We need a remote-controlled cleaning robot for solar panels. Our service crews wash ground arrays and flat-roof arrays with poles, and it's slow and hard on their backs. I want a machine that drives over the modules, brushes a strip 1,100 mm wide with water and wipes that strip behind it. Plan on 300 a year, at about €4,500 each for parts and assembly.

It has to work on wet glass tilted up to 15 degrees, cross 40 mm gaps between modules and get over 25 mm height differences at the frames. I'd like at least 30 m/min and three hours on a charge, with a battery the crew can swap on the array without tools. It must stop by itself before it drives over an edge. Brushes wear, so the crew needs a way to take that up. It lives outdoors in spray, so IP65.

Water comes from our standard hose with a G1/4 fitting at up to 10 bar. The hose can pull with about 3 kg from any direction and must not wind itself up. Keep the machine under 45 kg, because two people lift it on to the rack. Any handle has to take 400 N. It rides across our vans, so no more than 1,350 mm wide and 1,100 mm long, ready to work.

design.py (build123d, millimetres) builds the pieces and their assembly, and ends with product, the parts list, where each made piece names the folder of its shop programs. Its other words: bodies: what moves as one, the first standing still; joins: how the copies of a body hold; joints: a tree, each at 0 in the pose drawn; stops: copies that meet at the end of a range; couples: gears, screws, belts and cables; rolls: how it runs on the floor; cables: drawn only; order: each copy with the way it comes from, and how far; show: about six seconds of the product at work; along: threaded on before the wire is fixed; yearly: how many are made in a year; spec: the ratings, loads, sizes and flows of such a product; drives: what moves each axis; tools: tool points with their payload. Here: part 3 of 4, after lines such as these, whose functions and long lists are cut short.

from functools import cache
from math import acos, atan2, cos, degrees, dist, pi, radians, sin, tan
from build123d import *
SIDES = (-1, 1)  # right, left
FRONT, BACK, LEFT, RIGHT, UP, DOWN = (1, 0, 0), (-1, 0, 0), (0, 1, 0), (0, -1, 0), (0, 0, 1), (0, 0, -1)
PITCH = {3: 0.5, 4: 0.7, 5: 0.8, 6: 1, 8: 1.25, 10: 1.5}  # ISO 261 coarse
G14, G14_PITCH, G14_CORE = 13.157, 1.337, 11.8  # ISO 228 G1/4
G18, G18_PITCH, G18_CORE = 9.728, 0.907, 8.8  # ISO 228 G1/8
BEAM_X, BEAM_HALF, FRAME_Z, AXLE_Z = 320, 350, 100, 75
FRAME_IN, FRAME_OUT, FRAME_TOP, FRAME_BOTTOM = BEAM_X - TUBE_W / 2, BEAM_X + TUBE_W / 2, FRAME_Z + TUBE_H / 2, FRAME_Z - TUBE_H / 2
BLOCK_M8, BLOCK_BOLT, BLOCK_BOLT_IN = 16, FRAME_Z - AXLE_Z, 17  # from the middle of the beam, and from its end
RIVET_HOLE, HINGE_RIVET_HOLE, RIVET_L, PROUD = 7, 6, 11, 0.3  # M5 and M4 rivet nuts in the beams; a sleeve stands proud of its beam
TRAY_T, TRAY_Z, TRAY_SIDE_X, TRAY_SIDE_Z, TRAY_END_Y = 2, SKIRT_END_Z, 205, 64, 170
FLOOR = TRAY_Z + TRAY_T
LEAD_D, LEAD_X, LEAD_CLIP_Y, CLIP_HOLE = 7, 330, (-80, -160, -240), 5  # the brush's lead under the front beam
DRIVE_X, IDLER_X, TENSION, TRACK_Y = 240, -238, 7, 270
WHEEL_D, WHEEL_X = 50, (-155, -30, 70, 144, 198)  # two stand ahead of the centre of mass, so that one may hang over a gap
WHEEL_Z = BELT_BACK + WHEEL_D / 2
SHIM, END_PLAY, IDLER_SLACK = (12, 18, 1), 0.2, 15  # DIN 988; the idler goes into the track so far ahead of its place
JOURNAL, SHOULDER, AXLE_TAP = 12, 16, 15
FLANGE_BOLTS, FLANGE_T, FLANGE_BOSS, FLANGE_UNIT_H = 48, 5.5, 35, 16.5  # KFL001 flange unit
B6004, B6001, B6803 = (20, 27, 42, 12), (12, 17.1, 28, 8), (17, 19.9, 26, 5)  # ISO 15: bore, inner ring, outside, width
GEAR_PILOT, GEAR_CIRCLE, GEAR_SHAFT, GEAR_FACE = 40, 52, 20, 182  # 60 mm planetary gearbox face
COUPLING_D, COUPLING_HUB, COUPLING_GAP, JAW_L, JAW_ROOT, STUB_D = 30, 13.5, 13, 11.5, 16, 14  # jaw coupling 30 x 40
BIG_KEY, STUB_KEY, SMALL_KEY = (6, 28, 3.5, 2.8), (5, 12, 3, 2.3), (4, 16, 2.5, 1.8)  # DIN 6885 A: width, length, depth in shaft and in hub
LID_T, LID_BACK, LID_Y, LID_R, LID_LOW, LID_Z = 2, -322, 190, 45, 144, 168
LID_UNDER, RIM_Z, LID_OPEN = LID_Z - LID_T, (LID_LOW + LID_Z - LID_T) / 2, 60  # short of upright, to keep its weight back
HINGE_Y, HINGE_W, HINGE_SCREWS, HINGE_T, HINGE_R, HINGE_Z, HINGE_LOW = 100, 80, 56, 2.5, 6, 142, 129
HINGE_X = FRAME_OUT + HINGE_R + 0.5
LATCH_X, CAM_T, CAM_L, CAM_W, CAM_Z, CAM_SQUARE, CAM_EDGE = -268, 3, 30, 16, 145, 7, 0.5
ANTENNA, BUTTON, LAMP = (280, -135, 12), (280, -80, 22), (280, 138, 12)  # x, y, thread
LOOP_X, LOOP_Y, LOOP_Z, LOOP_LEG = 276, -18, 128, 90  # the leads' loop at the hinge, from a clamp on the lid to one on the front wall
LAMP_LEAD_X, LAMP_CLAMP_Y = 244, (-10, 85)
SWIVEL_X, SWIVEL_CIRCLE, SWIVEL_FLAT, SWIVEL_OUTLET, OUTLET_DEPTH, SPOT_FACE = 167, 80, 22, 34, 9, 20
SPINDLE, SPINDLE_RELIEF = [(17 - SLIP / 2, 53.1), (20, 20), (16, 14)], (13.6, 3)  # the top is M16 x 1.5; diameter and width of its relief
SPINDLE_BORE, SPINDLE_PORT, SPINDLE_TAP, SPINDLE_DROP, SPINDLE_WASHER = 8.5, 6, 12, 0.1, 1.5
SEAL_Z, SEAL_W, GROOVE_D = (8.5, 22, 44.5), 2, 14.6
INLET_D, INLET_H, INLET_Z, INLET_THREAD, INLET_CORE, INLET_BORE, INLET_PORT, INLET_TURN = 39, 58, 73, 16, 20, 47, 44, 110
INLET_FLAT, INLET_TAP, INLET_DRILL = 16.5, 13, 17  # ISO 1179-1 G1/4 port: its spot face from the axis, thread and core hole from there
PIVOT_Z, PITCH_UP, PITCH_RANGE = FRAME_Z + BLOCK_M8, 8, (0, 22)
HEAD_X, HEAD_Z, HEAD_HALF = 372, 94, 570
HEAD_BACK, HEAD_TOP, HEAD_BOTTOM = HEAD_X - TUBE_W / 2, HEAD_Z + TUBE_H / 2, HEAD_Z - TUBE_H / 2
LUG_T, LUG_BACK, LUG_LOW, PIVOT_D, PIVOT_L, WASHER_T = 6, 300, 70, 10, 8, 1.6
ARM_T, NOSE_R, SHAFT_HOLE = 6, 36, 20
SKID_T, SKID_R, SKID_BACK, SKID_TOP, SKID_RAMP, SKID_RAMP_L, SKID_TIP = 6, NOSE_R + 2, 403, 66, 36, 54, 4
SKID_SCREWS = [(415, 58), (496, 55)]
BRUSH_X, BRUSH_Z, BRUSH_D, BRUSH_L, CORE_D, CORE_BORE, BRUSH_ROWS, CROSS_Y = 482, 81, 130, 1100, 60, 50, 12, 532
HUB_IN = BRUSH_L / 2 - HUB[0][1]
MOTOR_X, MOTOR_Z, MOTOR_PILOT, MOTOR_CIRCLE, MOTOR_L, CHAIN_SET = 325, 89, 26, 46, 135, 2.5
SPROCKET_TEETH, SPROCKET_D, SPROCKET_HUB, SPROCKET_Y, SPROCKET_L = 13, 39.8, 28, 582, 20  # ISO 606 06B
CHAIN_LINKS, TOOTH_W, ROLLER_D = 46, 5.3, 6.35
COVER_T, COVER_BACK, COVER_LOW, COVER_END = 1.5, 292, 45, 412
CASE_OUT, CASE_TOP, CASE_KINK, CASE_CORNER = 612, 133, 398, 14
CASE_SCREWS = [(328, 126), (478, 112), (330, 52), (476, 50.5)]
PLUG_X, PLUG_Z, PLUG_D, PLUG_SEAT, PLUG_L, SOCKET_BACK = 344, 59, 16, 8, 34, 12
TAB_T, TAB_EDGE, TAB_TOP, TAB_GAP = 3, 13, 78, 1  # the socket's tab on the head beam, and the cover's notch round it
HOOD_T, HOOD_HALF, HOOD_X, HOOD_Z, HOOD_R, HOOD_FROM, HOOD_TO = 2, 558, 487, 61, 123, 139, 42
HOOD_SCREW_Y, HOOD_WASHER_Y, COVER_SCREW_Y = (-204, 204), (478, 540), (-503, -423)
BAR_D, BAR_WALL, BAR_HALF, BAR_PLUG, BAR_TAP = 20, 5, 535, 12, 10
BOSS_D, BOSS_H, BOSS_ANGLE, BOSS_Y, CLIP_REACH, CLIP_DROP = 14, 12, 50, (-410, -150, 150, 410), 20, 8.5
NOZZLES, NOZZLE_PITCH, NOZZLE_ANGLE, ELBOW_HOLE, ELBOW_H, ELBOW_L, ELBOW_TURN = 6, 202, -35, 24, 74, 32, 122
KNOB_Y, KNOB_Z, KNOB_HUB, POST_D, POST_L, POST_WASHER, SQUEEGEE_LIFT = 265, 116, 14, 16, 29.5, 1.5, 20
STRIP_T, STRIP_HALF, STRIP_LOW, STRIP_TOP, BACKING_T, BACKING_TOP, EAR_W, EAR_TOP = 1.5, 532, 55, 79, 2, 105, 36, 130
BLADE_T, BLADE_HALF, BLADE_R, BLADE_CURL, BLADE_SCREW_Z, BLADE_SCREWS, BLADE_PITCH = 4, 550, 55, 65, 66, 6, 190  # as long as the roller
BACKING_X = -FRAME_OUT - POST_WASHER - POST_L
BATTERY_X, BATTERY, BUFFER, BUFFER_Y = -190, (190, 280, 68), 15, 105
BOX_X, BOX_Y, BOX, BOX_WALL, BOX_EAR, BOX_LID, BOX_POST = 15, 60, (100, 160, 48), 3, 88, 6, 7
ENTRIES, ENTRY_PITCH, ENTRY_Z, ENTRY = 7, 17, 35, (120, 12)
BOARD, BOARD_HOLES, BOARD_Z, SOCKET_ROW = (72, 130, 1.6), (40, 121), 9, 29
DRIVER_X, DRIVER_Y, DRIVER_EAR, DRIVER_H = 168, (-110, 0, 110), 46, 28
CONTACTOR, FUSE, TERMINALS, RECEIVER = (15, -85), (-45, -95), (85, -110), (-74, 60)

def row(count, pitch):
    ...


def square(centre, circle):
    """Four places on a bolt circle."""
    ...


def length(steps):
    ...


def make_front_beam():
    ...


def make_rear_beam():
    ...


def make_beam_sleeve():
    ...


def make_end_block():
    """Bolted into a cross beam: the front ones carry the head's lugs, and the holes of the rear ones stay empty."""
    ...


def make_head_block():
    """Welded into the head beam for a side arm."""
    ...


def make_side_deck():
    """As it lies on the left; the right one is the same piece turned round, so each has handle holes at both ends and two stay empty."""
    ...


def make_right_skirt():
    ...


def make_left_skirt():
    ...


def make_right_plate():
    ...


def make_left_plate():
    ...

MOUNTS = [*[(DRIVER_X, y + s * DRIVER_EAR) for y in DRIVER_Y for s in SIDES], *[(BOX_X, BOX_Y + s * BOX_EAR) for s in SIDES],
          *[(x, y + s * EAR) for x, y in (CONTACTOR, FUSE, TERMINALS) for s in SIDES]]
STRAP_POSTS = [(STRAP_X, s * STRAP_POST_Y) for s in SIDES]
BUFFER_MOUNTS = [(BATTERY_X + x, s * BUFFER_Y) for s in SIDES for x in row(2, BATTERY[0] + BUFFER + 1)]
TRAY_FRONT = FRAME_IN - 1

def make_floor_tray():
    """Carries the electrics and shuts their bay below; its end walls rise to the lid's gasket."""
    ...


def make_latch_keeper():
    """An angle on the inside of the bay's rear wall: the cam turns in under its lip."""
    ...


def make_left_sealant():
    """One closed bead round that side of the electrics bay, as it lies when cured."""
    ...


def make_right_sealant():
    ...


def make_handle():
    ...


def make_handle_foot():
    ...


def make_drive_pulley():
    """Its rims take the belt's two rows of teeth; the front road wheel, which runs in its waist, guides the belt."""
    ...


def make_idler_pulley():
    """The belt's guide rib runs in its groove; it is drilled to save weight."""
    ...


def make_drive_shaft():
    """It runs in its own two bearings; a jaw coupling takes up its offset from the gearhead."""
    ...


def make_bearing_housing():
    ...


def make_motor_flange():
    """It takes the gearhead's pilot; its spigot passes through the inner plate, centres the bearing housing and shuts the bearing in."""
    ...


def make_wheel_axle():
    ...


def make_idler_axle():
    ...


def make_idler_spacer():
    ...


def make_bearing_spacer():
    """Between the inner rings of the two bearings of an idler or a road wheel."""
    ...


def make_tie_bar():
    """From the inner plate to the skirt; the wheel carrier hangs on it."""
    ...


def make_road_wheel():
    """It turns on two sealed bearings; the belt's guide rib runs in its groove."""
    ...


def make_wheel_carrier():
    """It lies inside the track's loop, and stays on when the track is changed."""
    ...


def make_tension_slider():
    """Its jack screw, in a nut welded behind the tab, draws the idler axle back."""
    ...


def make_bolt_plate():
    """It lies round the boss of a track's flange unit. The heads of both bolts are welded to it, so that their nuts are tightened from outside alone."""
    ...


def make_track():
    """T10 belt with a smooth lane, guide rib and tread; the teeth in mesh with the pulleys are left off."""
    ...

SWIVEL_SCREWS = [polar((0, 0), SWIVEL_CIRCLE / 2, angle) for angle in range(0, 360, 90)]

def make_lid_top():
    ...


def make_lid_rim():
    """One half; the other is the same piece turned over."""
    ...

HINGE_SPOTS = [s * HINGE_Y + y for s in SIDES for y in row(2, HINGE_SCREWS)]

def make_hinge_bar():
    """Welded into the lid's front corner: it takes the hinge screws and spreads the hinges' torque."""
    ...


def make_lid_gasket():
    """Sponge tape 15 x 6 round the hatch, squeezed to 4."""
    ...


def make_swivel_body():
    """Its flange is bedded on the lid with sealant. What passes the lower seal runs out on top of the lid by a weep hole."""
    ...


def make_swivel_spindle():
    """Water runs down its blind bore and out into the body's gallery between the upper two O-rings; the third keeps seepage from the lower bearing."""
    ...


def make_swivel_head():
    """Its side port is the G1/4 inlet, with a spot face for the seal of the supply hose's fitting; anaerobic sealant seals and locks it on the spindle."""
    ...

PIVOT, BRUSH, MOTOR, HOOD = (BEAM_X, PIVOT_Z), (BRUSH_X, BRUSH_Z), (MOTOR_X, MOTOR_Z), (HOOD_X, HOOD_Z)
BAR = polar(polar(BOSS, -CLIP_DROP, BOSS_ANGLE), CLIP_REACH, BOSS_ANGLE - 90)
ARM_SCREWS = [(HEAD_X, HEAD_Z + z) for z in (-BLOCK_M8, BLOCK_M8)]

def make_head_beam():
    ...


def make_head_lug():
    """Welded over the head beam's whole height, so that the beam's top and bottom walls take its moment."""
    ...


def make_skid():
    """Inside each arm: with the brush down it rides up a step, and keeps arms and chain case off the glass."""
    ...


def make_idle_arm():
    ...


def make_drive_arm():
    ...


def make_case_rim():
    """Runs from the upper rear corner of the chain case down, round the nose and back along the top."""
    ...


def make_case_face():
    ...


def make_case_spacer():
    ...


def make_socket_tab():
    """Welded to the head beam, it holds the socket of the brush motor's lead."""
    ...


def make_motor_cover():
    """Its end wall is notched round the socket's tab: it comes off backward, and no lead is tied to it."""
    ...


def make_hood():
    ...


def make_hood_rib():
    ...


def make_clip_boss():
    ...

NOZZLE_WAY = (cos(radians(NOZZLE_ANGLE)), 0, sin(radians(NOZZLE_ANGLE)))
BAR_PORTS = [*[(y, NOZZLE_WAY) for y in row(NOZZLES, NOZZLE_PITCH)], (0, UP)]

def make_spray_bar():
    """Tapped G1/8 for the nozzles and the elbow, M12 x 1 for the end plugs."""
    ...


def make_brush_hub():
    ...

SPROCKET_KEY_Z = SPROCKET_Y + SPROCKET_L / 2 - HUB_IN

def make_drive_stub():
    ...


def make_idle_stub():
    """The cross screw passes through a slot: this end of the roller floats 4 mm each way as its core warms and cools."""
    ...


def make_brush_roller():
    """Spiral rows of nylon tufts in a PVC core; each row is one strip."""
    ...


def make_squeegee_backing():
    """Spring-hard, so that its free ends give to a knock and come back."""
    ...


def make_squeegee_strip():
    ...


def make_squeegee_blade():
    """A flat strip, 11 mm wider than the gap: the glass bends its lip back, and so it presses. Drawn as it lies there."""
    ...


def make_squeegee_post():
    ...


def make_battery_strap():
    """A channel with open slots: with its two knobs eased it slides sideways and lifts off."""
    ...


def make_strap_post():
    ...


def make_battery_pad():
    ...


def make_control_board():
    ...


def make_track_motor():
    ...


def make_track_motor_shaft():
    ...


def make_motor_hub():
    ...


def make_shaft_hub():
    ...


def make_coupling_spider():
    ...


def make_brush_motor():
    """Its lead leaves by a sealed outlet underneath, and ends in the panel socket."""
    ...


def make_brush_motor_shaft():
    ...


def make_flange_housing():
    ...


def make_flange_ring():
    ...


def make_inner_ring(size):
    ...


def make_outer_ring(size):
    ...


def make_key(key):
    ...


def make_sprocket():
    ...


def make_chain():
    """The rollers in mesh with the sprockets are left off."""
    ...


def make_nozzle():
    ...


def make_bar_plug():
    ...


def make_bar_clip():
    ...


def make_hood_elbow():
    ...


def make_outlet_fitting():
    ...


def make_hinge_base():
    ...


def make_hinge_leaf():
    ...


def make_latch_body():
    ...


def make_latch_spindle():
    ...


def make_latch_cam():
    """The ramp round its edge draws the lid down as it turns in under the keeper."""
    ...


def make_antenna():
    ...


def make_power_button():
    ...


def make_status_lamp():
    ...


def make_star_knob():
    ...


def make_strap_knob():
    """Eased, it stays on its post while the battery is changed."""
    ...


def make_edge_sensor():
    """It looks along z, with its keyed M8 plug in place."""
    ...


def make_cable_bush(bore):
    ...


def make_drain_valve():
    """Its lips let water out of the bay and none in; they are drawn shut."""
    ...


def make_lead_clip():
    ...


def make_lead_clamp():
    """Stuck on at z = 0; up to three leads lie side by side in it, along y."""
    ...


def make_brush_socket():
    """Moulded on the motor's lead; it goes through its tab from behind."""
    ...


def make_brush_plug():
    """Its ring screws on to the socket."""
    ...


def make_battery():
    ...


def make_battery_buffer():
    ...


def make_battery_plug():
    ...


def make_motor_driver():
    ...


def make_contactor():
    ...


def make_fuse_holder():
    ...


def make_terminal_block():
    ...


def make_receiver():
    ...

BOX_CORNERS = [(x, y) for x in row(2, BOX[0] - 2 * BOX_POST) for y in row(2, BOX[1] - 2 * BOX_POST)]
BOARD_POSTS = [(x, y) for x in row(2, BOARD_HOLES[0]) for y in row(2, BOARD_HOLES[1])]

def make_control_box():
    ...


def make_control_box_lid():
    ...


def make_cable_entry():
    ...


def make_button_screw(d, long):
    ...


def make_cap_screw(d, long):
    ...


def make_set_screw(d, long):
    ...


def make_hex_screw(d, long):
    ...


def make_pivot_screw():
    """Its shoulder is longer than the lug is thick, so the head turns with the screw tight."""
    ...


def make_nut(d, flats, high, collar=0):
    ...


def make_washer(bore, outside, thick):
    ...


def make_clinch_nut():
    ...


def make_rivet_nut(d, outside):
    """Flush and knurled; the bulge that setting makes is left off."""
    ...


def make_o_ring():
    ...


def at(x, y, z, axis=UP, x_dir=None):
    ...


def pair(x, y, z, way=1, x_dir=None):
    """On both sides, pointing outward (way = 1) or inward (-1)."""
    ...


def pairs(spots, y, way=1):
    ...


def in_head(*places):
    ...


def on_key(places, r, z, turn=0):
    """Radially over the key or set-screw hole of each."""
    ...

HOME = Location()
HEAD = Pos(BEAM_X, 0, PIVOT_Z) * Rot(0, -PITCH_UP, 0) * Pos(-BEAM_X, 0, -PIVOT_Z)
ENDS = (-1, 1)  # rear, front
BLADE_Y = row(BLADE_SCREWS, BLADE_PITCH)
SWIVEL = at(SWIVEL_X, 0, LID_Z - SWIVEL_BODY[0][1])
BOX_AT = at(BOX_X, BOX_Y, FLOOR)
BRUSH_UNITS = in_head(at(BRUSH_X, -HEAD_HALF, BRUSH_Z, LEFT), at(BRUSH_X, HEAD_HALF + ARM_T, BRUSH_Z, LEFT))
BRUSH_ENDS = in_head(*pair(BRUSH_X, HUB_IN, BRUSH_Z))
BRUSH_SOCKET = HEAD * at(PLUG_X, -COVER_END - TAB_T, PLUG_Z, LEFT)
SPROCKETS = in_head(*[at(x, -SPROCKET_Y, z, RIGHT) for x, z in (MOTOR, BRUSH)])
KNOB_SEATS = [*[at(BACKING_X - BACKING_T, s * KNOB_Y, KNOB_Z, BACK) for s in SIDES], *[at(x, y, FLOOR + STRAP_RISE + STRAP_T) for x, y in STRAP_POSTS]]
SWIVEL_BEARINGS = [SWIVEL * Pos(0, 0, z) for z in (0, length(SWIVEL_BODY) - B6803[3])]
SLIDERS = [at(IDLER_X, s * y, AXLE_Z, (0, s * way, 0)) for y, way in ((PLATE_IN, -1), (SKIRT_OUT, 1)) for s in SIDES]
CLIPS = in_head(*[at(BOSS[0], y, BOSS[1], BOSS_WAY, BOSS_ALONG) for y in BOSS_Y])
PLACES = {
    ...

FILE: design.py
    "Battery plug": [at(BATTERY_X + BATTERY[0] / 2 + 6, -120, FLOOR + 50)], "Battery buffer": [at(x, y, FLOOR) for x, y in BUFFER_MOUNTS],
    "Strap screw": [at(x, y, TRAY_Z, DOWN) for x, y in STRAP_POSTS], "Mount screw": [at(x, y, FLOOR + BOX_WALL) for x, y in MOUNTS],
    "Motor driver": [at(DRIVER_X, y, FLOOR) for y in DRIVER_Y], "Contactor": [at(*CONTACTOR, FLOOR)], "Fuse holder": [at(*FUSE, FLOOR)],
    "Terminal block": [at(*TERMINALS, FLOOR)], "Receiver": [at(*RECEIVER, FLOOR)],
    "Control box": [BOX_AT], "Control box lid": [BOX_AT * Pos(0, 0, BOX[2])], "Control board": [BOX_AT * Pos(0, 0, BOARD_Z)],
    "Cable entry": [BOX_AT * at(e * BOX[0] / 2, 0, ENTRY_Z, (e, 0, 0)) for e in ENDS],
    "Board screw": [BOX_AT * Pos(x, y, BOARD_Z + BOARD[2]) for x, y in BOARD_POSTS],
    "Box screw": [BOX_AT * Pos(x, y, BOX[2] + BOX_LID) for x, y in BOX_CORNERS],
    # lid
    "Lid top": [HOME], "Lid rim": [at(0, 0, RIM_Z, DOWN), at(0, 0, RIM_Z)], "Lid gasket": [at(0, 0, LID_UNDER)],
    "Hinge base": [at(HINGE_X, s * HINGE_Y, HINGE_Z) for s in SIDES], "Hinge leaf": [at(HINGE_X, s * HINGE_Y, HINGE_Z) for s in SIDES],
    "Hinge screw": [at(FRAME_OUT + HINGE_T, y, z, FRONT) for z in (RIM_Z, HINGE_LOW) for y in HINGE_SPOTS],
    "Hinge bar": [at(FRAME_OUT - LID_T, 0, RIM_Z)], "Hinge rivet nut": [at(FRAME_OUT, y, HINGE_LOW, FRONT) for y in HINGE_SPOTS],
    "Latch body": [at(LATCH_X, 0, LID_Z)], "Latch spindle": [at(LATCH_X, 0, LID_Z)], "Latch cam": [at(LATCH_X, 0, CAM_Z)], "Cam screw": [at(LATCH_X, 0, CAM_Z, DOWN)],
    "Antenna": [at(*ANTENNA[:2], LID_Z)], "Power and stop button": [at(*BUTTON[:2], LID_Z)], "Status lamp": [at(*LAMP[:2], LID_Z)],
    "Large panel nut": [at(LATCH_X, 0, LID_UNDER, DOWN), at(*BUTTON[:2], LID_UNDER, DOWN)],
    "Small panel nut": [at(x, y, LID_UNDER, DOWN) for x, y, _ in (ANTENNA, LAMP)],
    "Lead clamp": [at(TRAY_FRONT - TRAY_T, LOOP_Y, LOOP_Z, BACK, UP), at(LOOP_X, LOOP_Y, LID_UNDER, DOWN), *[at(LAMP_LEAD_X, y, LID_UNDER, DOWN) for y in LAMP_CLAMP_Y]],
    "Swivel body": [SWIVEL], "Swivel spindle": [SWIVEL * Pos(0, 0, -SPINDLE_DROP)], "Swivel head": [SWIVEL * Pos(0, 0, INLET_Z) * Rot(0, 0, INLET_TURN)],

    "Swivel bearing outer": SWIVEL_BEARINGS, "Swivel bearing inner": SWIVEL_BEARINGS, "Swivel O-ring": [SWIVEL * Pos(0, 0, z) for z in SEAL_Z],
    "Spindle washer": [SWIVEL * at(0, 0, -SPINDLE_DROP, DOWN)], "Spindle screw": [SWIVEL * at(0, 0, -SPINDLE_DROP - SPINDLE_WASHER, DOWN)],
    "Swivel screw": [at(SWIVEL_X + x, y, LID_UNDER, DOWN) for x, y in SWIVEL_SCREWS],
    "Outlet fitting": [SWIVEL * at(SWIVEL_FLAT, 0, SWIVEL_OUTLET, FRONT)],
    # brush head
    "Head beam": in_head(at(HEAD_X, 0, HEAD_Z)), "Head lug": in_head(*[at(0, s * (BEAM_HALF + LUG_T / 2), 0) for s in SIDES]),
    "Head block": in_head(*pair(HEAD_X, HEAD_HALF, HEAD_Z)), "Pivot screw": pair(BEAM_X, BEAM_HALF, PIVOT_Z), "Pivot washer": pair(BEAM_X, BEAM_HALF + PIVOT_L - WASHER_T, PIVOT_Z),
    "Clamp washer": pair(BEAM_X, BEAM_HALF + LUG_T, FRAME_Z - BLOCK_M8), "Clamp screw": pair(BEAM_X, BEAM_HALF + LUG_T + WASHER_T, FRAME_Z - BLOCK_M8),
    "Drive arm": [HEAD], "Idle arm": [HEAD], "Case rim": [HEAD], "Case face": [HEAD], "Motor cover": [HEAD], "Hood": [HEAD],
    "Arm washer": in_head(*pairs(ARM_SCREWS, HEAD_HALF + ARM_T)), "Arm screw": in_head(*pairs(ARM_SCREWS, HEAD_HALF + ARM_T + WASHER_T)),
    "Skid": in_head(*[at(0, s * (HEAD_HALF - SKID_T / 2), 0) for s in SIDES]), "Skid screw": in_head(*pairs(SKID_SCREWS, HEAD_HALF - SKID_T, -1)),
    "Case screw": in_head(*[at(x, -CASE_OUT, z, RIGHT) for x, z in CASE_SCREWS]),
    "Case spacer": in_head(*[at(x, -HEAD_HALF - ARM_T, z, RIGHT) for x, z in CASE_SCREWS]),
    "Hood rib": in_head(*[at(0, s * (HOOD_HALF - HOOD_T / 2), 0) for s in SIDES]),
    "Hood washer": in_head(*[at(HEAD_X, y, HEAD_TOP + HOOD_T) for y in HOOD_WASHER_Y]),
    "Hood screw": in_head(*[at(HEAD_X, y, HEAD_TOP + HOOD_T + rise) for spots, rise in ((HOOD_SCREW_Y, 0), (HOOD_WASHER_Y, 1.2), (COVER_SCREW_Y, COVER_T)) for y in spots]),
    "Clip boss": [clip * Pos(0, 0, -BOSS_H) for clip in CLIPS], "Bar clip": CLIPS, "Clip screw": [clip * Pos(0, 0, 2) for clip in CLIPS],
    "Spray bar": in_head(at(BAR[0], 0, BAR[1])), "Bar plug": in_head(*pair(BAR[0], BAR_HALF, BAR[1])),
    "Nozzle": in_head(*[at(BAR[0], y, BAR[1], NOZZLE_WAY, (NOZZLE_WAY[2], 0, -NOZZLE_WAY[0])) * Pos(0, 0, BAR_D / 2) for y in row(NOZZLES, NOZZLE_PITCH)]),
    "Hood elbow": in_head(at(BAR[0], 0, BAR[1] + BAR_D / 2) * Rot(0, 0, ELBOW_TURN)),
    "Brush roller": in_head(at(BRUSH_X, 0, BRUSH_Z, LEFT)), "Brush hub": BRUSH_ENDS, "Drive stub": BRUSH_ENDS[:1], "Idle stub": BRUSH_ENDS[1:],
    "Cross screw": on_key(BRUSH_ENDS, CORE_D / 2, CROSS_Y - HUB_IN),
    "Unit screw": [unit * Pos(x, 0, FLANGE_T) for unit in BRUSH_UNITS for x in row(2, FLANGE_BOLTS)],
    "Brush motor": in_head(at(MOTOR_X, -HEAD_HALF, MOTOR_Z, RIGHT)), "Brush motor shaft": in_head(at(MOTOR_X, -HEAD_HALF, MOTOR_Z, RIGHT)),
    "Motor screw": in_head(*[at(x, -HEAD_HALF - ARM_T, z, RIGHT) for x, z in square(MOTOR, MOTOR_CIRCLE)]),
    "Sprocket": SPROCKETS, "Sprocket key": [BRUSH_ENDS[0] * Pos(JOURNAL / 2 - SMALL_KEY[2], 0, SPROCKET_KEY_Z)],
    "Chain": in_head(at(0, TOOTH_W / 2 - SPROCKET_Y - SPROCKET_L, 0)),
    "Socket tab": [HEAD], "Brush socket": [BRUSH_SOCKET], "Socket nut": [BRUSH_SOCKET * Pos(0, 0, TAB_T)], "Brush plug": [BRUSH_SOCKET * Pos(0, 0, PLUG_SEAT)],
    # squeegee
    "Post washer": [at(-FRAME_OUT, s * KNOB_Y, KNOB_Z, BACK) for s in SIDES],
    "Squeegee post": [at(-FRAME_OUT - POST_WASHER, s * KNOB_Y, KNOB_Z, BACK) for s in SIDES], "Post bolt": [at(PROUD - FRAME_IN, s * KNOB_Y, KNOB_Z, FRONT) for s in SIDES],
    "Squeegee backing": [at(BACKING_X, 0, 0)], "Squeegee blade": [at(BACKING_X, 0, 0)], "Squeegee strip": [at(BACKING_X + BLADE_T, 0, 0)],
    "Blade screw": [at(BACKING_X + BLADE_T + STRIP_T, y, BLADE_SCREW_Z, FRONT) for y in BLADE_Y],
    "Blade nut": [at(BACKING_X - BACKING_T, y, BLADE_SCREW_Z, BACK) for y in BLADE_Y],
    "Knob washer": KNOB_SEATS, "Star knob": [seat * Pos(0, 0, WASHER_T) for seat in KNOB_SEATS[:2]], "Strap knob": [seat * Pos(0, 0, WASHER_T) for seat in KNOB_SEATS[2:]],
}


def placed(name, piece):
    return [place * piece for place in PLACES[name]]


if __name__ == "__main__":
    assembly = Compound(children=[
        *placed("Floor tray", make_floor_tray()),  # Floor tray
        *placed("Right plate", make_right_plate()),  # Right plate
        *placed("Left plate", make_left_plate()),  # Left plate
        *placed("Right skirt", make_right_skirt()),  # Right skirt
        *placed("Left skirt", make_left_skirt()),  # Left skirt
        *placed("Side deck", make_side_deck()),  # Side deck
        *placed("Rear beam", make_rear_beam()),  # Rear beam
        *placed("Front beam", make_front_beam()),  # Front beam
        *placed("End block", make_end_block()),  # End block
        *placed("Block bolt", make_button_screw(6, 45)),  # Block bolt
        *placed("Front block bolt", make_hex_screw(6, 45)),  # Front block bolt
        *placed("Block nut", make_nut(6, 10, 5.2, 1.8)),  # Block nut
        *placed("Rivet nut", make_rivet_nut(5, RIVET_HOLE)),  # Rivet nut
        *placed("Beam sleeve", make_beam_sleeve()),  # Beam sleeve
        *placed("Plate bolt", make_button_screw(6, 45)),  # Plate bolt
        *placed("Plate nut", make_nut(6, 10, 5.2, 1.8)),  # Plate nut
        *placed("Tray screw", make_button_screw(4, 6)),  # Tray screw
        *placed("Wall screw", make_button_screw(5, 12)),  # Wall screw
        *placed("Latch keeper", make_latch_keeper()),  # Latch keeper
        *placed("Right sealant", make_right_sealant()),  # Right sealant
        *placed("Left sealant", make_left_sealant()),  # Left sealant
        *placed("Clinch nut", make_clinch_nut()),  # Clinch nut
        *placed("Deck screw", make_button_screw(5, 12)),  # Deck screw
        *placed("Handle", make_handle()),  # Handle
        *placed("Handle foot", make_handle_foot()),  # Handle foot
        *placed("Handle screw", make_button_screw(5, 16)),  # Handle screw
        *placed("Edge sensor", make_edge_sensor()),  # Edge sensor
        *placed("Sensor rivet nut", make_rivet_nut(4, HINGE_RIVET_HOLE)),  # Sensor rivet nut
        *placed("Sensor screw", make_button_screw(4, 25)),  # Sensor screw
        *placed("Cable bush", make_cable_bush(4)),  # Cable bush
        *placed("Strain relief", make_cable_bush(LEAD_D)),  # Strain relief
        *placed("Lead clip", make_lead_clip()),  # Lead clip
        *placed("Drain valve", make_drain_valve()),  # Drain valve
        *placed("Track motor", make_track_motor()),  # Track motor
        *placed("Track motor shaft", make_track_motor_shaft()),  # Track motor shaft
        *placed("Motor flange", make_motor_flange()),  # Motor flange
        *placed("Motor hub", make_motor_hub()),  # Motor hub
        *placed("Coupling spider", make_coupling_spider()),  # Coupling spider
        *placed("Shaft hub", make_shaft_hub()),  # Shaft hub
        *placed("Coupling key", make_key(STUB_KEY)),  # Coupling key
        *placed("Bearing housing", make_bearing_housing()),  # Bearing housing
        *placed("Drive shaft", make_drive_shaft()),  # Drive shaft
        *placed("Drive bearing outer", make_outer_ring(B6004)),  # Drive bearing outer
        *placed("Drive bearing inner", make_inner_ring(B6004)),  # Drive bearing inner
        *placed("Housing screw", make_cap_screw(5, 70)),  # Housing screw
        *placed("Pulley key", make_key(BIG_KEY)),  # Pulley key
        *placed("Drive pulley", make_drive_pulley()),  # Drive pulley
        *placed("Set screw", make_set_screw(5, 8)),  # Set screw
        *placed("Flange housing", make_flange_housing()),  # Flange housing
        *placed("Flange ring", make_flange_ring()),  # Flange ring
        *placed("Ring screw", make_set_screw(4, 4)),  # Ring screw
        *placed("Bolt plate", make_bolt_plate()),  # Bolt plate
        *placed("Flange bolt", make_hex_screw(6, 25)),  # Flange bolt
        *placed("Flange washer", make_washer(6.4, 12, WASHER_T)),  # Flange washer
        *placed("Flange nut", make_nut(6, 10, 5.2, 1.8)),  # Flange nut
        *placed("Wheel axle", make_wheel_axle()),  # Wheel axle
        *placed("Road wheel", make_road_wheel()),  # Road wheel
        *placed("Wheel bearing outer", make_outer_ring(B6001)),  # Wheel bearing outer
        *placed("Wheel bearing inner", make_inner_ring(B6001)),  # Wheel bearing inner
        *placed("Wheel shim", make_washer(*SHIM)),  # Wheel shim
        *placed("Inner axle screw", make_button_screw(6, 16)),  # Inner axle screw
        *placed("Outer axle screw", make_button_screw(6, 16)),  # Outer axle screw
        *placed("Wheel carrier", make_wheel_carrier()),  # Wheel carrier
        *placed("Tie bar", make_tie_bar()),  # Tie bar
        *placed("Tie washer", make_washer(6.4, 12, WASHER_T)),  # Tie washer
        *placed("Tie bolt", make_cap_screw(6, 16)),  # Tie bolt
        *placed("Idler axle", make_idler_axle()),  # Idler axle
        *placed("Idler pulley", make_idler_pulley()),  # Idler pulley
        *placed("Idler spacer", make_idler_spacer()),  # Idler spacer
        *placed("Bearing spacer", make_bearing_spacer()),  # Bearing spacer
        *placed("Idler bearing outer", make_outer_ring(B6001)),  # Idler bearing outer
        *placed("Idler bearing inner", make_inner_ring(B6001)),  # Idler bearing inner
        *placed("Tension slider", make_tension_slider()),  # Tension slider
        *placed("Idler screw", make_button_screw(6, 16)),  # Idler screw
        *placed("Slider nut", make_nut(6, 10, 5.2)),  # Slider nut
        *placed("Jack screw", make_hex_screw(6, 80)),  # Jack screw
        *placed("Jack nut", make_nut(6, 10, 5.2)),  # Jack nut
        *placed("Track", make_track()),  # Track
        *placed("Battery", make_battery()),  # Battery
        *placed("Battery strap", make_battery_strap()),  # Battery strap
        *placed("Strap post", make_strap_post()),  # Strap post
        *placed("Battery pad", make_battery_pad()),  # Battery pad
        *placed("Battery plug", make_battery_plug()),  # Battery plug
        *placed("Battery buffer", make_battery_buffer()),  # Battery buffer
        *placed("Strap screw", make_button_screw(6, 12)),  # Strap screw
        *placed("Mount screw", make_button_screw(4, 8)),  # Mount screw
        *placed("Motor driver", make_motor_driver()),  # Motor driver
        *placed("Contactor", make_contactor()),  # Contactor
        *placed("Fuse holder", make_fuse_holder()),  # Fuse holder
        *placed("Terminal block", make_terminal_block()),  # Terminal block
        *placed("Receiver", make_receiver()),  # Receiver
        *placed("Control box", make_control_box()),  # Control box
        *placed("Control box lid", make_control_box_lid()),  # Control box lid
        *placed("Control board", make_control_board()),  # Control board
        *placed("Cable entry", make_cable_entry()),  # Cable entry
        *placed("Board screw", make_button_screw(3, 6)),  # Board screw
        *placed("Box screw", make_button_screw(4, 12)),  # Box screw
        *placed("Lid top", make_lid_top()),  # Lid top
        *placed("Lid rim", make_lid_rim()),  # Lid rim
        *placed("Lid gasket", make_lid_gasket()),  # Lid gasket
        *placed("Hinge base", make_hinge_base()),  # Hinge base
        *placed("Hinge leaf", make_hinge_leaf()),  # Hinge leaf
        *placed("Hinge screw", make_button_screw(4, 12)),  # Hinge screw
        *placed("Hinge bar", make_hinge_bar()),  # Hinge bar
        *placed("Hinge rivet nut", make_rivet_nut(4, HINGE_RIVET_HOLE)),  # Hinge rivet nut
        *placed("Latch body", make_latch_body()),  # Latch body
        *placed("Latch spindle", make_latch_spindle()),  # Latch spindle
        *placed("Latch cam", make_latch_cam()),  # Latch cam
        *placed("Cam screw", make_button_screw(5, 8)),  # Cam screw
        *placed("Antenna", make_antenna()),  # Antenna
        *placed("Power and stop button", make_power_button()),  # Power and stop button
        *placed("Status lamp", make_status_lamp()),  # Status lamp
        *placed("Large panel nut", make_nut(22, 25, 4)),  # Large panel nut
        *placed("Small panel nut", make_nut(12, 18, 6)),  # Small panel nut
        *placed("Lead clamp", make_lead_clamp()),  # Lead clamp
        *placed("Swivel body", make_swivel_body()),  # Swivel body
        *placed("Swivel spindle", make_swivel_spindle()),  # Swivel spindle
        *placed("Swivel head", make_swivel_head()),  # Swivel head
        *placed("Swivel bearing outer", make_outer_ring(B6803)),  # Swivel bearing outer
        *placed("Swivel bearing inner", make_inner_ring(B6803)),  # Swivel bearing inner
        *placed("Swivel O-ring", make_o_ring()),  # Swivel O-ring
        *placed("Spindle washer", make_washer(6.4, 20, SPINDLE_WASHER)),  # Spindle washer
        *placed("Spindle screw", make_button_screw(6, 12)),  # Spindle screw
        *placed("Swivel screw", make_button_screw(5, 12)),  # Swivel screw
        *placed("Outlet fitting", make_outlet_fitting()),  # Outlet fitting
        *placed("Head beam", make_head_beam()),  # Head beam
        *placed("Head lug", make_head_lug()),  # Head lug
        *placed("Head block", make_head_block()),  # Head block
        *placed("Pivot screw", make_pivot_screw()),  # Pivot screw
        *placed("Pivot washer", make_washer(10.5, 18, WASHER_T)),  # Pivot washer
        *placed("Clamp washer", make_washer(8.4, 16, WASHER_T)),  # Clamp washer
        *placed("Clamp screw", make_cap_screw(8, 20)),  # Clamp screw
        *placed("Drive arm", make_drive_arm()),  # Drive arm
        *placed("Idle arm", make_idle_arm()),  # Idle arm
        *placed("Case rim", make_case_rim()),  # Case rim
        *placed("Case face", make_case_face()),  # Case face
        *placed("Motor cover", make_motor_cover()),  # Motor cover
        *placed("Hood", make_hood()),  # Hood
        *placed("Arm screw", make_cap_screw(8, 20)),  # Arm screw
        *placed("Arm washer", make_washer(8.4, 16, WASHER_T)),  # Arm washer
        *placed("Skid", make_skid()),  # Skid
        *placed("Skid screw", make_button_screw(5, 12)),  # Skid screw
        *placed("Case screw", make_cap_screw(4, 40)),  # Case screw
        *placed("Case spacer", make_case_spacer()),  # Case spacer
        *placed("Hood rib", make_hood_rib()),  # Hood rib
        *placed("Hood washer", make_washer(5.3, 15, 1.2)),  # Hood washer
        *placed("Hood screw", make_button_screw(5, 12)),  # Hood screw
        *placed("Clip boss", make_clip_boss()),  # Clip boss
        *placed("Bar clip", make_bar_clip()),  # Bar clip
        *placed("Clip screw", make_button_screw(5, 12)),  # Clip screw
        *placed("Spray bar", make_spray_bar()),  # Spray bar
        *placed("Bar plug", make_bar_plug()),  # Bar plug
        *placed("Nozzle", make_nozzle()),  # Nozzle
        *placed("Hood elbow", make_hood_elbow()),  # Hood elbow
        *placed("Brush roller", make_brush_roller()),  # Brush roller
        *placed("Brush hub", make_brush_hub()),  # Brush hub
        *placed("Drive stub", make_drive_stub()),  # Drive stub
        *placed("Idle stub", make_idle_stub()),  # Idle stub
        *placed("Cross screw", make_button_screw(5, 50)),  # Cross screw
        *placed("Unit screw", make_button_screw(6, 12)),  # Unit screw
        *placed("Brush motor", make_brush_motor()),  # Brush motor
        *placed("Brush motor shaft", make_brush_motor_shaft()),  # Brush motor shaft
        *placed("Motor screw", make_hex_screw(5, 16)),  # Motor screw
        *placed("Sprocket", make_sprocket()),  # Sprocket
        *placed("Sprocket key", make_key(SMALL_KEY)),  # Sprocket key
        *placed("Chain", make_chain()),  # Chain
        *placed("Socket tab", make_socket_tab()),  # Socket tab
        *placed("Brush socket", make_brush_socket()),  # Brush socket
        *placed("Socket nut", make_nut(PLUG_D, 19, 4)),  # Socket nut
        *placed("Brush plug", make_brush_plug()),  # Brush plug
        *placed("Squeegee post", make_squeegee_post()),  # Squeegee post
        *placed("Post washer", make_washer(6.4, 20, POST_WASHER)),  # Post washer
        *placed("Post bolt", make_button_screw(6, 45)),  # Post bolt
        *placed("Squeegee backing", make_squeegee_backing()),  # Squeegee backing
        *placed("Squeegee blade", make_squeegee_blade()),  # Squeegee blade
        *placed("Squeegee strip", make_squeegee_strip()),  # Squeegee strip
        *placed("Blade screw", make_button_screw(5, 16)),  # Blade screw
        *placed("Blade nut", make_nut(5, 8, 4.7, 1.5)),  # Blade nut
        *placed("Knob washer", make_washer(6.4, 12, WASHER_T)),  # Knob washer
        *placed("Star knob", make_star_knob()),  # Star knob
        *placed("Strap knob", make_strap_knob()),  # Strap knob
    ])

# ---------------------------------------------------------------- the product
def copies(name, *numbers):
    return [f"{name}-{n}" for n in numbers or range(1, len(PLACES[name]) + 1)]


def every(*names):
    return [copy for name in names for copy in copies(name)]


def of_side(name, side):
    """The numbers of the copies on that side."""
    return [n + 1 for n, place in enumerate(PLACES[name]) if place.position.Y * side > 0]


def sided(side, *names):
    return [copy for name in names for copy in copies(name, *of_side(name, side))]


def axis_of(place, way=UP):
    return [round(v, 5) for v in (place * Pos(way)).position - place.position]


def put(name, way, travel, *numbers):
    return {"put": copies(name, *numbers), "from": way, "travel": travel}


def fit(name, travel, *numbers, way=UP):
    """Steps that bring each copy in along its own axis; those that point alike go in together."""
    steps = {}
    for n in numbers or range(1, len(PLACES[name]) + 1):
        steps.setdefault(tuple(axis_of(PLACES[name][n - 1], way)), []).append(n)
    return [put(name, axis, travel, *together) for axis, together in steps.items()]


def unit(names, number, way, travel):
    """The parts of one bought unit go in together."""
    return {"put": [f"{name}-{number}" for name in names], "from": way, "travel": travel}


def first(*names):
    return {"put": list(names)}


def group(name, steps, **way_in):
    return [{"group": name, "steps": steps}, {"put": [f"@{name}"], **way_in}]


def thread(d, start, end, male=False, pitch=None):
    return {"male": male, "d": d, "pitch": pitch or PITCH[d], "from": start, "to": end}


def on_z(d, z0, z1, male=False, pitch=None, spot=(0, 0)):
    return thread(d, (*spot, z0), (*spot, z1), male, pitch)


def made(name, material, finish, **more):
    return {name: {"folder": name.lower().replace(" ", "_"), "material": material, "finish": finish, **more}}


def bought(what, finish, material, grams, *threads):
    return {"bought": what, "finish": finish, "material": material, "grams": grams, **({"threads": list(threads)} if threads else {})}


def head_point(x, y, z):
    return tuple((HEAD * Pos(x, y, z)).position)


def cable(d, finish, *corners, bend=3.3):
    """A cable through corners (x, y, z), each rounded to bend x d; a body's name among them holds for those that follow."""
    body, points = "chassis", []
    for corner in corners:
        if isinstance(corner, str):
            body = corner
        else:
            points.append((body, Vector(corner)))
    ways = [(b - a).normalized() for (_, a), (_, b) in zip(points, points[1:])]
    through = [(*points[0], ways[0])]
    for (body, point), before, after in zip(points[1:], ways, ways[1:]):
        setback = bend * d * tan(radians(before.get_angle(after)) / 2)
        through += [(body, point - before * setback, before), (body, point + after * setback, after)] if setback > 0.5 else [(body, point, after)]
    through.append((*points[-1], ways[-1]))
    return {"d": d, "finish": finish, "through": [[body, [round(v, 2) for v in point], [round(v, 4) for v in way]] for body, point, way in through]}


SHEET, TUBE, BAR_STOCK, INOX, INOX_BAR = "aluminium 5052-H32", "aluminium 6063-T6", "aluminium 6061-T6", "stainless steel 304", "stainless steel 303"
PAINT, GLOSS, BRIGHT, PLAIN, BLACK, RUBBER = "#2b2c2f paint", "#111214 paint", "stainless steel", "aluminium", "black plastic", "black rubber"
TRACK_MOTOR = "brushless motor 24 V 120 W 3000 rpm with planetary gearhead 25:1, 7.6 N m, Hall encoder and spring brake 0.5 N m, IP65"
BRUSH_MOTOR = "brushless motor 24 V 150 W 3000 rpm with planetary gearhead 6:1, 2.6 N m, and Hall encoder, IP65"
FLANGE_UNIT = "self-aligning flange bearing unit KFL001, stainless insert, sealed"
TORQUE_HINGE, LATCH, ENCLOSURE = f"friction torque hinge 80 mm, 8 N m, stop at {LID_OPEN} degrees", "flush quarter-turn latch 84 x 30", "enclosure 160 x 100 x 54, IP65, with seal and vent membrane"

PIECES = {
    **{k: v for name in ("Side deck", "Right skirt", "Left skirt", "Right plate", "Left plate", "Wheel carrier", "Head lug", "Drive arm", "Idle arm", "Case rim", "Case face", "Motor cover", "Hood", "Hood rib")
       for k, v in made(name, SHEET, PAINT).items()},
    **made("Floor tray", SHEET, PLAIN), **made("Battery strap", SHEET, PLAIN), **made("Lid top", SHEET, GLOSS), **made("Lid rim", SHEET, GLOSS), **made("Hinge bar", SHEET, GLOSS),
    **made("Front beam", TUBE, PAINT), **made("Rear beam", TUBE, PAINT), **made("Head beam", TUBE, PAINT), **made("Head block", BAR_STOCK, PAINT),
    **made("End block", BAR_STOCK, "black anodised aluminium"), **made("Brush hub", BAR_STOCK, PLAIN), **made("Clip boss", BAR_STOCK, PAINT),
    **{k: v for name in ("Bearing housing", "Motor flange", "Bearing spacer", "Idler spacer", "Tie bar", "Wheel axle", "Strap post", "Drive pulley", "Idler pulley")
       for k, v in made(name, BAR_STOCK, PLAIN).items()}, **made("Swivel body", BAR_STOCK, "nickel"),
    **{k: v for name in ("Drive shaft", "Idler axle", "Drive stub", "Idle stub", "Handle foot", "Squeegee post") for k, v in made(name, INOX_BAR, BRIGHT).items()},
    **{k: v for name in ("Handle", "Tension slider", "Beam sleeve", "Case spacer", "Squeegee strip") for k, v in made(name, INOX, BRIGHT).items()},
    **made("Squeegee backing", "stainless spring steel 301", BRIGHT),
    **made("Spray bar", TUBE, "black anodised aluminium", threads=[*[thread(G18, *[list(Vector(0, y, 0) + Vector(way) * r) for r in (BAR_D / 2, BAR_D / 2 - BAR_WALL)], pitch=G18_PITCH) for y, way in BAR_PORTS],
                                               *[thread(BAR_PLUG, (0, s * BAR_HALF, 0), (0, s * (BAR_HALF - BAR_TAP), 0), pitch=1) for s in SIDES]]),
    **made("Swivel spindle", INOX_BAR, BRIGHT, threads=[on_z(16, length(SPINDLE[:2]) + SPINDLE_RELIEF[1], length(SPINDLE), True, 1.5)]),
    **made("Swivel head", INOX_BAR, BRIGHT, threads=[on_z(16, 0, INLET_THREAD, pitch=1.5), thread(G14, (INLET_FLAT, 0, INLET_PORT), (INLET_FLAT - INLET_TAP, 0, INLET_PORT), pitch=G14_PITCH)]),
    **made("Road wheel", "acetal (POM)", "white plastic"), **made("Skid", "acetal (POM)", BLACK), **made("Control board", "FR4", "green"),
    **made("Squeegee blade", "silicone", "#e6dcbc rubber"),  # it comes off the cutter flat, and only the glass bends it
    **made("Latch keeper", INOX, BRIGHT), **made("Bolt plate", INOX, BRIGHT), **made("Socket tab", SHEET, PAINT),
    **{f"{side} sealant": bought(f"polyurethane sealant from a cartridge, {side.lower()} bead", RUBBER, "rubber", 45) for side in ("Right", "Left")},
    "Track motor": bought(TRACK_MOTOR, "black paint", "steel", 1950, *[on_z(5, 0, -12, spot=spot) for spot in square((0, 0), GEAR_CIRCLE)]),
    "Track motor shaft": bought(TRACK_MOTOR, "steel", "steel", 36),
    "Brush motor": bought(BRUSH_MOTOR, "black paint", "steel", 1450, *[on_z(5, 0, -12, spot=spot) for spot in square((0, 0), MOTOR_CIRCLE)]),
    "Brush motor shaft": bought(BRUSH_MOTOR, "steel", "steel", 40),
    "Track": bought("timing belt T10 x 1280 x 60, 10 mm pitch, with a toothless lane 32 wide, guide rib 10 x 6 and 4 mm rubber tread", RUBBER, "rubber", 640),
    "Brush roller": bought("roller brush 130 x 1100, nylon bristles in a PVC core 60 x 5", BLACK, "PA6", 2100),
    "Flange housing": bought(FLANGE_UNIT, "black paint", "zinc", 50),
    "Flange ring": bought(FLANGE_UNIT, BRIGHT, INOX, 20, thread(4, (JOURNAL / 2, 0, 14), (9.5, 0, 14))),
    "Sprocket": bought("sprocket 06B-1, 13 teeth, bore 12 with keyway", "steel", "steel", 100, thread(5, (0, JOURNAL / 2, 7), (0, SPROCKET_HUB / 2, 7))),
    "Chain": bought("roller chain 06B-1, 46 links, nickel plated", "steel", "steel", 175),
    "Pulley key": bought("parallel key DIN 6885 A 6x6x28", BRIGHT, INOX, 8), "Sprocket key": bought("parallel key DIN 6885 A 4x4x16", BRIGHT, INOX, 2),
    "Coupling key": bought("parallel key DIN 6885 A 5x5x12", BRIGHT, INOX, 2),
    **{name: bought(f"hub of jaw coupling 30 x 40, bore {bore} with keyway", PLAIN, "aluminium", 26, thread(5, (0, bore / 2, -COUPLING_HUB / 2), (0, COUPLING_D / 2, -COUPLING_HUB / 2)))
       for name, bore in (("Motor hub", JOURNAL), ("Shaft hub", STUB_D))},
    "Coupling spider": bought("spider of jaw coupling 30 x 40, 98 Shore A, 12.5 N m rated, 25 N m peak", "red rubber", "TPU", 6),
    "Wheel shim": bought("shim washer DIN 988 12x18x1", BRIGHT, INOX, 1), "Pivot washer": bought("small washer ISO 7092 M10", BRIGHT, INOX, 2),
    "Pivot screw": bought("shoulder screw 10 x 8, M8, with thread lock", BRIGHT, INOX, 19, on_z(8, 0, -13, True)),
    "Rivet nut": bought("rivet nut M5 x 11, flush, knurled", BRIGHT, INOX, 1.6, on_z(5, -2, -RIVET_L)),
    **{name: bought("rivet nut M4 x 11, flush, knurled", BRIGHT, INOX, 1.2, on_z(4, -2, -RIVET_L)) for name in ("Hinge rivet nut", "Sensor rivet nut")},
    "Hood washer": bought("large washer ISO 7093 M5", BRIGHT, INOX, 1.5), **{name: bought("mudguard washer 6.4 x 20 x 1.5", BRIGHT, INOX, 3) for name in ("Spindle washer", "Post washer")},
    "Nozzle": bought("flat fan nozzle G1/8, 110 degrees, 1.2 mm, with thread sealant", "brass", "brass", 18, on_z(G18, 0, -BAR_WALL, True, G18_PITCH)),
    "Hood elbow": bought("push-in elbow G1/8 with long stem for 14 mm tube, 10 bar, with thread sealant", BLACK, "PBT-GF30", 45, on_z(G18, 0, -BAR_WALL, True, G18_PITCH)),
    "Outlet fitting": bought("push-in fitting G1/4 with O-ring, for 14 mm tube, 10 bar", "brass", "brass", 35, on_z(G14, 0, -7, True, G14_PITCH)),
    "Bar plug": bought("screw plug DIN 908 M12x1 with seal", BRIGHT, INOX, 10, on_z(BAR_PLUG, 0, -8, True, 1)),
    "Bar clip": bought("rubber-lined P-clip 20", BRIGHT, INOX, 9),
    "Hinge base": bought(TORQUE_HINGE, "black paint", "zinc", 65), "Hinge leaf": bought(TORQUE_HINGE, "black paint", "zinc", 50),
    "Latch body": bought(LATCH, "chrome", "zinc", 95, on_z(22, 0, -18, True, 1)),
    "Latch spindle": bought(LATCH, "chrome", "zinc", 20, on_z(5, CAM_Z - LID_Z + 0.2, CAM_Z - LID_Z + 12)),
    "Latch cam": bought("cam 30 mm with ramps, for quarter-turn latch", BRIGHT, INOX, 10),

    "Lid gasket": bought("self-adhesive EPDM sponge tape 15 x 6", RUBBER, "foam", 25), "Battery pad": bought("self-adhesive EPDM sponge pad 60 x 36 x 6", RUBBER, "foam", 2),
    "Antenna": bought("panel antenna 2.4 GHz, IP67", "white plastic", "ASA", 20, on_z(12, 0, -12, True, 1)),
    "Power and stop button": bought("latching push button switch 22 mm, 48 V 5 A, IP65", "dark grey paint", INOX, 40, on_z(22, 0, -14, True, 1)),
    "Status lamp": bought("LED panel lamp M12x1, 5 V 20 mA, IP67", "chrome", INOX, 10, on_z(12, 0, -14, True, 1)),
    "Large panel nut": bought("panel nut M22x1", BRIGHT, INOX, 5, on_z(22, 0, 4, pitch=1)),
    "Edge sensor": bought("flat ultrasonic sensor 58 x 16 x 14 with M8 plug, 20 to 250 mm, 10 to 36 V, NPN, IP67", BLACK, "PBT-GF30", 25),
    "Cable bush": bought("sealing cable grommet 12 for 4 mm cable, IP67", RUBBER, "TPE", 1), "Strain relief": bought("sealing strain relief bush 12 for 7 mm cable, IP67", RUBBER, "TPE", 1),
    "Lead clip": bought("push-in cable tie for a 5 mm hole", BLACK, "PA6", 0.5), "Drain valve": bought("one-way drain grommet for an 8 mm hole", RUBBER, "silicone", 0.5),
    "Lead clamp": bought("self-adhesive flat cable clamp 20 x 20, opening 12 x 4", BLACK, "PA6", 1.5),
    "Brush socket": bought("keyed panel socket M16x1, 3 x 20 A and 5 signal poles, IP67", BLACK, "PA6", 10, on_z(PLUG_D, 0, PLUG_SEAT + 7, True, 1)),
    "Brush plug": bought("keyed cable plug M16x1, 3 x 20 A and 5 signal poles, IP67", BLACK, "PA6", 15, on_z(PLUG_D, 0, 7, pitch=1)),
    "Socket nut": bought("panel nut M16x1", BLACK, "PA6", 1, on_z(PLUG_D, 0, 4, pitch=1)),
    "Star knob": bought("star knob 34 with stud M6x16", BLACK, "PA6", 16, on_z(6, 0, -16, True)),
    "Strap knob": bought("fluted knob 20 with stud M6x16", BLACK, "PA6", 11, on_z(6, 0, -16, True)),
    "Battery": bought("lithium-ion battery 29.6 V 20 Ah 592 Wh, IP65, with protection board, thermistor and carrying handle", "#27457a plastic", "ABS", 4000),
    "Battery plug": bought("keyed battery plug 2 x 50 A, IP67", "yellow plastic", "PA6", 20),
    "Battery buffer": bought("rubber buffer 15 x 15 with stud M4 x 6", RUBBER, "rubber", 5, on_z(4, 0, -6, True)),
    "Motor driver": bought("potted brushless motor driver 18 to 50 V, 8 A rated, 20 A peak, with current limit and sealed plugs, IP67", "black paint", "aluminium", 170),
    "Contactor": bought("sealed contactor 50 A, coil 24 to 36 V 3 W, with sealed plugs, IP67", BLACK, "PA6-GF30", 130),
    "Fuse holder": bought("sealed fuse holder, one input and two outputs, with fuses 30 A and 3 A, 58 V, IP67", BLACK, "PA6", 45),
    "Terminal block": bought("gel-sealed terminal block, 3 poles 60 A, IP67", "grey plastic", "PA6-GF30", 70),
    "Receiver": bought("radio receiver 2.4 GHz 5 V, serial output, potted, with sealed antenna socket, IP67", BLACK, "ABS", 20),
    "Control box": bought(ENCLOSURE, "light grey plastic", "ABS", 130, *[on_z(3, BOARD_Z, 2, spot=spot) for spot in BOARD_POSTS], *[on_z(4, BOX[2], BOX[2] - 10, spot=spot) for spot in BOX_CORNERS]),
    "Control box lid": bought("lid of " + ENCLOSURE, "light grey plastic", "ABS", 60),
    "Cable entry": bought("membrane cable entry strip for 7 cables, IP65", "grey rubber", "TPE", 10),
    **{name: {"bought": what, **({} if what.startswith("ORING") else {"material": INOX, "finish": BRIGHT})} for what, names in {
        "ISO7380 M3x6": ["Board screw"], "ISO7380 M4x12": ["Box screw"], "ISO7380 M4x8 with nylon lock patch": ["Mount screw"], "ISO7380 M4x25 with nylon lock patch": ["Sensor screw"],
        "ISO7380 M4x6 with thread lock": ["Tray screw"], "ISO7380 M4x12 with thread lock": ["Hinge screw"], "ISO7380 M5x8 with thread lock": ["Cam screw"],
        "ISO7380 M5x12 with thread lock": ["Wall screw", "Deck screw", "Hood screw", "Swivel screw", "Clip screw", "Skid screw"], "ISO7380 M5x16": ["Blade screw"],
        "ISO7380 M5x16 with thread lock": ["Handle screw"], "ISO7380 M5x50 with thread lock": ["Cross screw"], "ISO7380 M6x12 with thread lock": ["Unit screw", "Spindle screw", "Strap screw"],
        "ISO7380 M6x16 with thread lock": ["Inner axle screw", "Outer axle screw", "Idler screw"], "ISO7380 M6x45": ["Block bolt", "Plate bolt"], "ISO7380 M6x45 with thread lock": ["Post bolt"],
        "ISO4762 M4x40 with thread lock": ["Case screw"], "ISO4762 M5x70 with thread lock": ["Housing screw"], "ISO4017 M6x25": ["Flange bolt"], "ISO4017 M6x45": ["Front block bolt"], "ISO4762 M6x16 with thread lock": ["Tie bolt"],
        "ISO4762 M8x20 with nylon lock patch": ["Clamp screw"], "ISO4762 M8x20 with thread lock": ["Arm screw"], "ISO4017 M5x16 with thread lock": ["Motor screw"], "ISO4017 M6x80": ["Jack screw"],
        "ISO4026 M4x4 with thread lock": ["Ring screw"], "ISO4026 M5x8 with thread lock": ["Set screw"],
        "ISO4032 M6": ["Jack nut", "Slider nut"], "ISO7040 M5": ["Blade nut"], "ISO7040 M6": ["Block nut", "Plate nut", "Flange nut"], "ISO4035 M12x1": ["Small panel nut"], "CLINCH M4": ["Clinch nut"],
        "ISO7089 M6": ["Knob washer", "Flange washer", "Tie washer"], "ISO7089 M8": ["Clamp washer", "Arm washer"], "ORING 14.5x1.5": ["Swivel O-ring"],
        "BEARING 6004": ["Drive bearing outer", "Drive bearing inner"], "BEARING 6001": ["Idler bearing outer", "Idler bearing inner", "Wheel bearing outer", "Wheel bearing inner"],
        "BEARING 6803": ["Swivel bearing outer", "Swivel bearing inner"]}.items() for name in names},  # the bearings are sealed on both sides, 2RS
}

NAME = {-1: "right", 1: "left"}
NUMBER = {-1: 1, 1: 2}
RIVETS = {"Rear beam": (1, 2, 3, 4, 9, 10, 11, 12), "Front beam": (5, 6, 7, 8), "Head beam": range(13, 19)}
BODIES = {
    "chassis": ["Floor tray-1"],
    **{f"{NAME[s]} drive": [*sided(s, "Track motor shaft", "Motor hub", "Coupling spider", "Shaft hub", "Coupling key", "Drive shaft", "Drive bearing inner", "Pulley key", "Drive pulley"),
                            *copies("Set screw", NUMBER[s], NUMBER[s] + 4, NUMBER[s] + 6), *[f"{name}-{NUMBER[s]}" for name in ("Flange ring", "Ring screw")]] for s in SIDES},
    **{f"{NAME[s]} idler": sided(s, "Idler pulley", "Idler bearing outer") for s in SIDES},
    **{f"road wheel {n}": [wheel, *copies("Wheel bearing outer", 2 * n - 1, 2 * n)] for n, wheel in enumerate(every("Road wheel"), 1)},
    "lid": [*every("Lid top", "Lid rim", "Lid gasket", "Hinge leaf", "Hinge bar", "Latch body", "Antenna", "Power and stop button", "Status lamp", "Large panel nut", "Small panel nut",
                   "Swivel body", "Swivel bearing outer", "Swivel screw", "Outlet fitting"), *copies("Hinge screw", 1, 2, 3, 4), *copies("Lead clamp", 2, 3, 4)],
    "latch": every("Latch spindle", "Latch cam", "Cam screw"),
    "swivel": every("Swivel spindle", "Swivel head", "Swivel bearing inner", "Swivel O-ring", "Spindle washer", "Spindle screw"),
    "head": [*every("Head beam", "Head block", "Head lug", "Drive arm", "Idle arm", "Case rim", "Case face", "Motor cover", "Hood", "Arm screw", "Arm washer", "Skid", "Skid screw",
                    "Case screw", "Case spacer", "Hood rib", "Hood washer", "Hood screw",
                    "Clip boss", "Bar clip", "Clip screw", "Spray bar", "Bar plug", "Nozzle", "Hood elbow", "Unit screw", "Brush motor", "Motor screw", "Chain",
                    "Socket tab", "Brush socket", "Socket nut", "Brush plug"),
             *copies("Rivet nut", *RIVETS["Head beam"]), *copies("Flange housing", 3, 4)],
    "brush motor": ["Brush motor shaft-1", "Sprocket-1", "Set screw-3"],
    "brush": [*every("Brush roller", "Brush hub", "Drive stub", "Idle stub", "Cross screw", "Sprocket key"), "Sprocket-2", "Set screw-4", *copies("Flange ring", 3, 4), *copies("Ring screw", 3, 4)],
    "squeegee": every("Squeegee backing", "Squeegee blade", "Squeegee strip", "Blade screw", "Blade nut"),
}


def joined(name, other, how):
    """Each copy with one of the other piece's copies, shared out evenly in order, or with its only one."""
    others = copies(other)
    return [[copy, others[n * len(others) // len(PLACES[name])], how] for n, copy in enumerate(copies(name))]


JOINS = [
    *joined("Clinch nut", "Floor tray", "press"), *joined("Cable entry", "Control box", "press"),
    *[join for name in ("Cable bush", "Strain relief", "Drain valve") for join in joined(name, "Floor tray", "snap")], *joined("Lead clip", "Front beam", "snap"),
    *joined("Hinge rivet nut", "Front beam", "crimp"), *[[nut, "Rear beam-1" if n < 4 else "Front beam-1", "crimp"] for n, nut in enumerate(copies("Sensor rivet nut"))],
    *[[nut, f"{beam}-1", "crimp"] for beam, numbers in RIVETS.items() for nut in copies("Rivet nut", *numbers)],  # a rivet nut is set by bulging it behind the wall
    *joined("Drive bearing inner", "Drive shaft", "press"), *joined("Drive bearing outer", "Bearing housing", "press"),
    *joined("Wheel bearing outer", "Road wheel", "press"),
    *joined("Idler bearing outer", "Idler pulley", "press"), *joined("Swivel bearing outer", "Swivel body", "press"),  # their inner rings slide on
    *joined("Lid gasket", "Lid top", "glue"), *joined("Battery pad", "Battery strap", "glue"), *joined("Receiver", "Floor tray", "glue"),  # self-adhesive
    ["Lead clamp-1", "Floor tray-1", "glue"], *[[clamp, "Lid top-1", "glue"] for clamp in copies("Lead clamp", 2, 3, 4)],
    *[[f"{NAME[s].title()} sealant-1", other, "glue"] for s in SIDES for other in ("Floor tray-1", f"{NAME[s].title()} plate-1", f"Side deck-{NUMBER[s]}", "Rear beam-1", "Front beam-1")],
    *joined("Bar clip", "Spray bar", "clamp"),
    # TIG welds, dressed before the finish
    *joined("Hinge bar", "Lid top", "weld"), *joined("Hinge bar", "Lid rim", "weld"), *joined("Slider nut", "Tension slider", "weld"),
    *joined("Lid rim", "Lid top", "weld"), ["Lid rim-1", "Lid rim-2", "weld"], *joined("Head lug", "Head beam", "weld"), *joined("Head block", "Head beam", "weld"),
    *joined("Hood rib", "Hood", "weld"), *joined("Clip boss", "Hood", "weld"), *joined("Case rim", "Case face", "weld"),
    *joined("Socket tab", "Head beam", "weld"), *joined("Flange bolt", "Bolt plate", "weld"),
]


def hinge(name, on, moves, point, axis=LEFT, **more):
    return {"name": name, "type": "hinge", "on": on, "moves": moves, "at": point, "axis": axis, **more}


JOINTS = [
    *[hinge(f"{NAME[s]} track", "chassis", f"{NAME[s]} drive", (DRIVE_X, s * TRACK_Y, AXLE_Z)) for s in SIDES],
    *[hinge(f"{NAME[s]} idler", "chassis", f"{NAME[s]} idler", (IDLER_X, s * TRACK_Y, AXLE_Z)) for s in SIDES],
    *[hinge(f"road wheel {n}", "chassis", f"road wheel {n}", (x, s * TRACK_Y, WHEEL_Z)) for n, (s, x) in enumerate([(s, x) for s in SIDES for x in WHEEL_X], 1)],
    hinge("brush depth", "chassis", "head", (BEAM_X, 0, PIVOT_Z), range=PITCH_RANGE, holds_by=["Head lug-1", "Clamp washer-1"]),
    hinge("brush motor", "head", "brush motor", head_point(MOTOR_X, -HEAD_HALF, MOTOR_Z)),
    hinge("brush", "head", "brush", head_point(BRUSH_X, 0, BRUSH_Z)),
    hinge("lid", "chassis", "lid", (HINGE_X, 0, HINGE_Z), range=(0, LID_OPEN), after={"latch": 90}, holds_by=["Hinge base-1", "Hinge leaf-1"]),
    hinge("latch", "lid", "latch", (LATCH_X, 0, LID_Z), UP, range=(0, 90), holds_by=["Latch body-1", "Latch spindle-1"]),
    hinge("swivel", "lid", "swivel", (SWIVEL_X, 0, LID_Z), UP),
    {"name": "squeegee height", "type": "slide", "on": "chassis", "moves": "squeegee", "at": (BACKING_X, 0, KNOB_Z), "axis": UP, "range": (0, SQUEEGEE_LIFT),
     "holds_by": ["Knob washer-1", "Squeegee backing-1"]},
]

COUPLES = [
    *[{"follows": f"{NAME[s]} idler", "drive": f"{NAME[s]} track", "between": sided(s, "Idler pulley", "Drive pulley"), "belt": f"Track-{NUMBER[s]}"} for s in SIDES],
    *[{"follows": f"road wheel {n}", "drive": f"{NAME[s]} track", "between": [f"Road wheel-{n}", f"Drive pulley-{NUMBER[s]}"], "belt": f"Track-{NUMBER[s]}"}
      for s in SIDES for n in of_side("Road wheel", s)],
    {"follows": "brush motor", "drive": "brush", "between": ["Sprocket-1", "Sprocket-2"], "belt": "Chain-1"},  # the motor drives the roller, one to one
]


def plate_steps(s):
    """The front wheel's axle follows later, with its wheel."""
    *screws, _, tie_screw = of_side("Inner axle screw", s)
    return group(f"{NAME[s]} plate", [first(f"{NAME[s].title()} plate-1"), *fit("Wheel axle", 20, *of_side("Wheel axle", s)[:-1]), *fit("Tie bar", 20, NUMBER[s]),
                                      *fit("Inner axle screw", 20, *screws, tie_screw)], **{"from": (0, s, 0), "travel": 20})


def slider_steps(n):
    return group(f"slider {n}", [first(f"Tension slider-{n}"), *fit("Slider nut", 10, n)], **{"from": axis_of(SLIDERS[n - 1]), "travel": 10})


def on_bearings(wheel, bearing, n, spacer, s):
    """A wheel takes a bearing from each side, with their spacer between them."""
    rings = (f"{bearing} outer", f"{bearing} inner")
    return [first(f"{wheel}-{n}"), unit(rings, 2 * n - 1, (0, -s, 0), 30), put("Bearing spacer", (0, s, 0), 45, spacer), unit(rings, 2 * n, (0, s, 0), 30)]
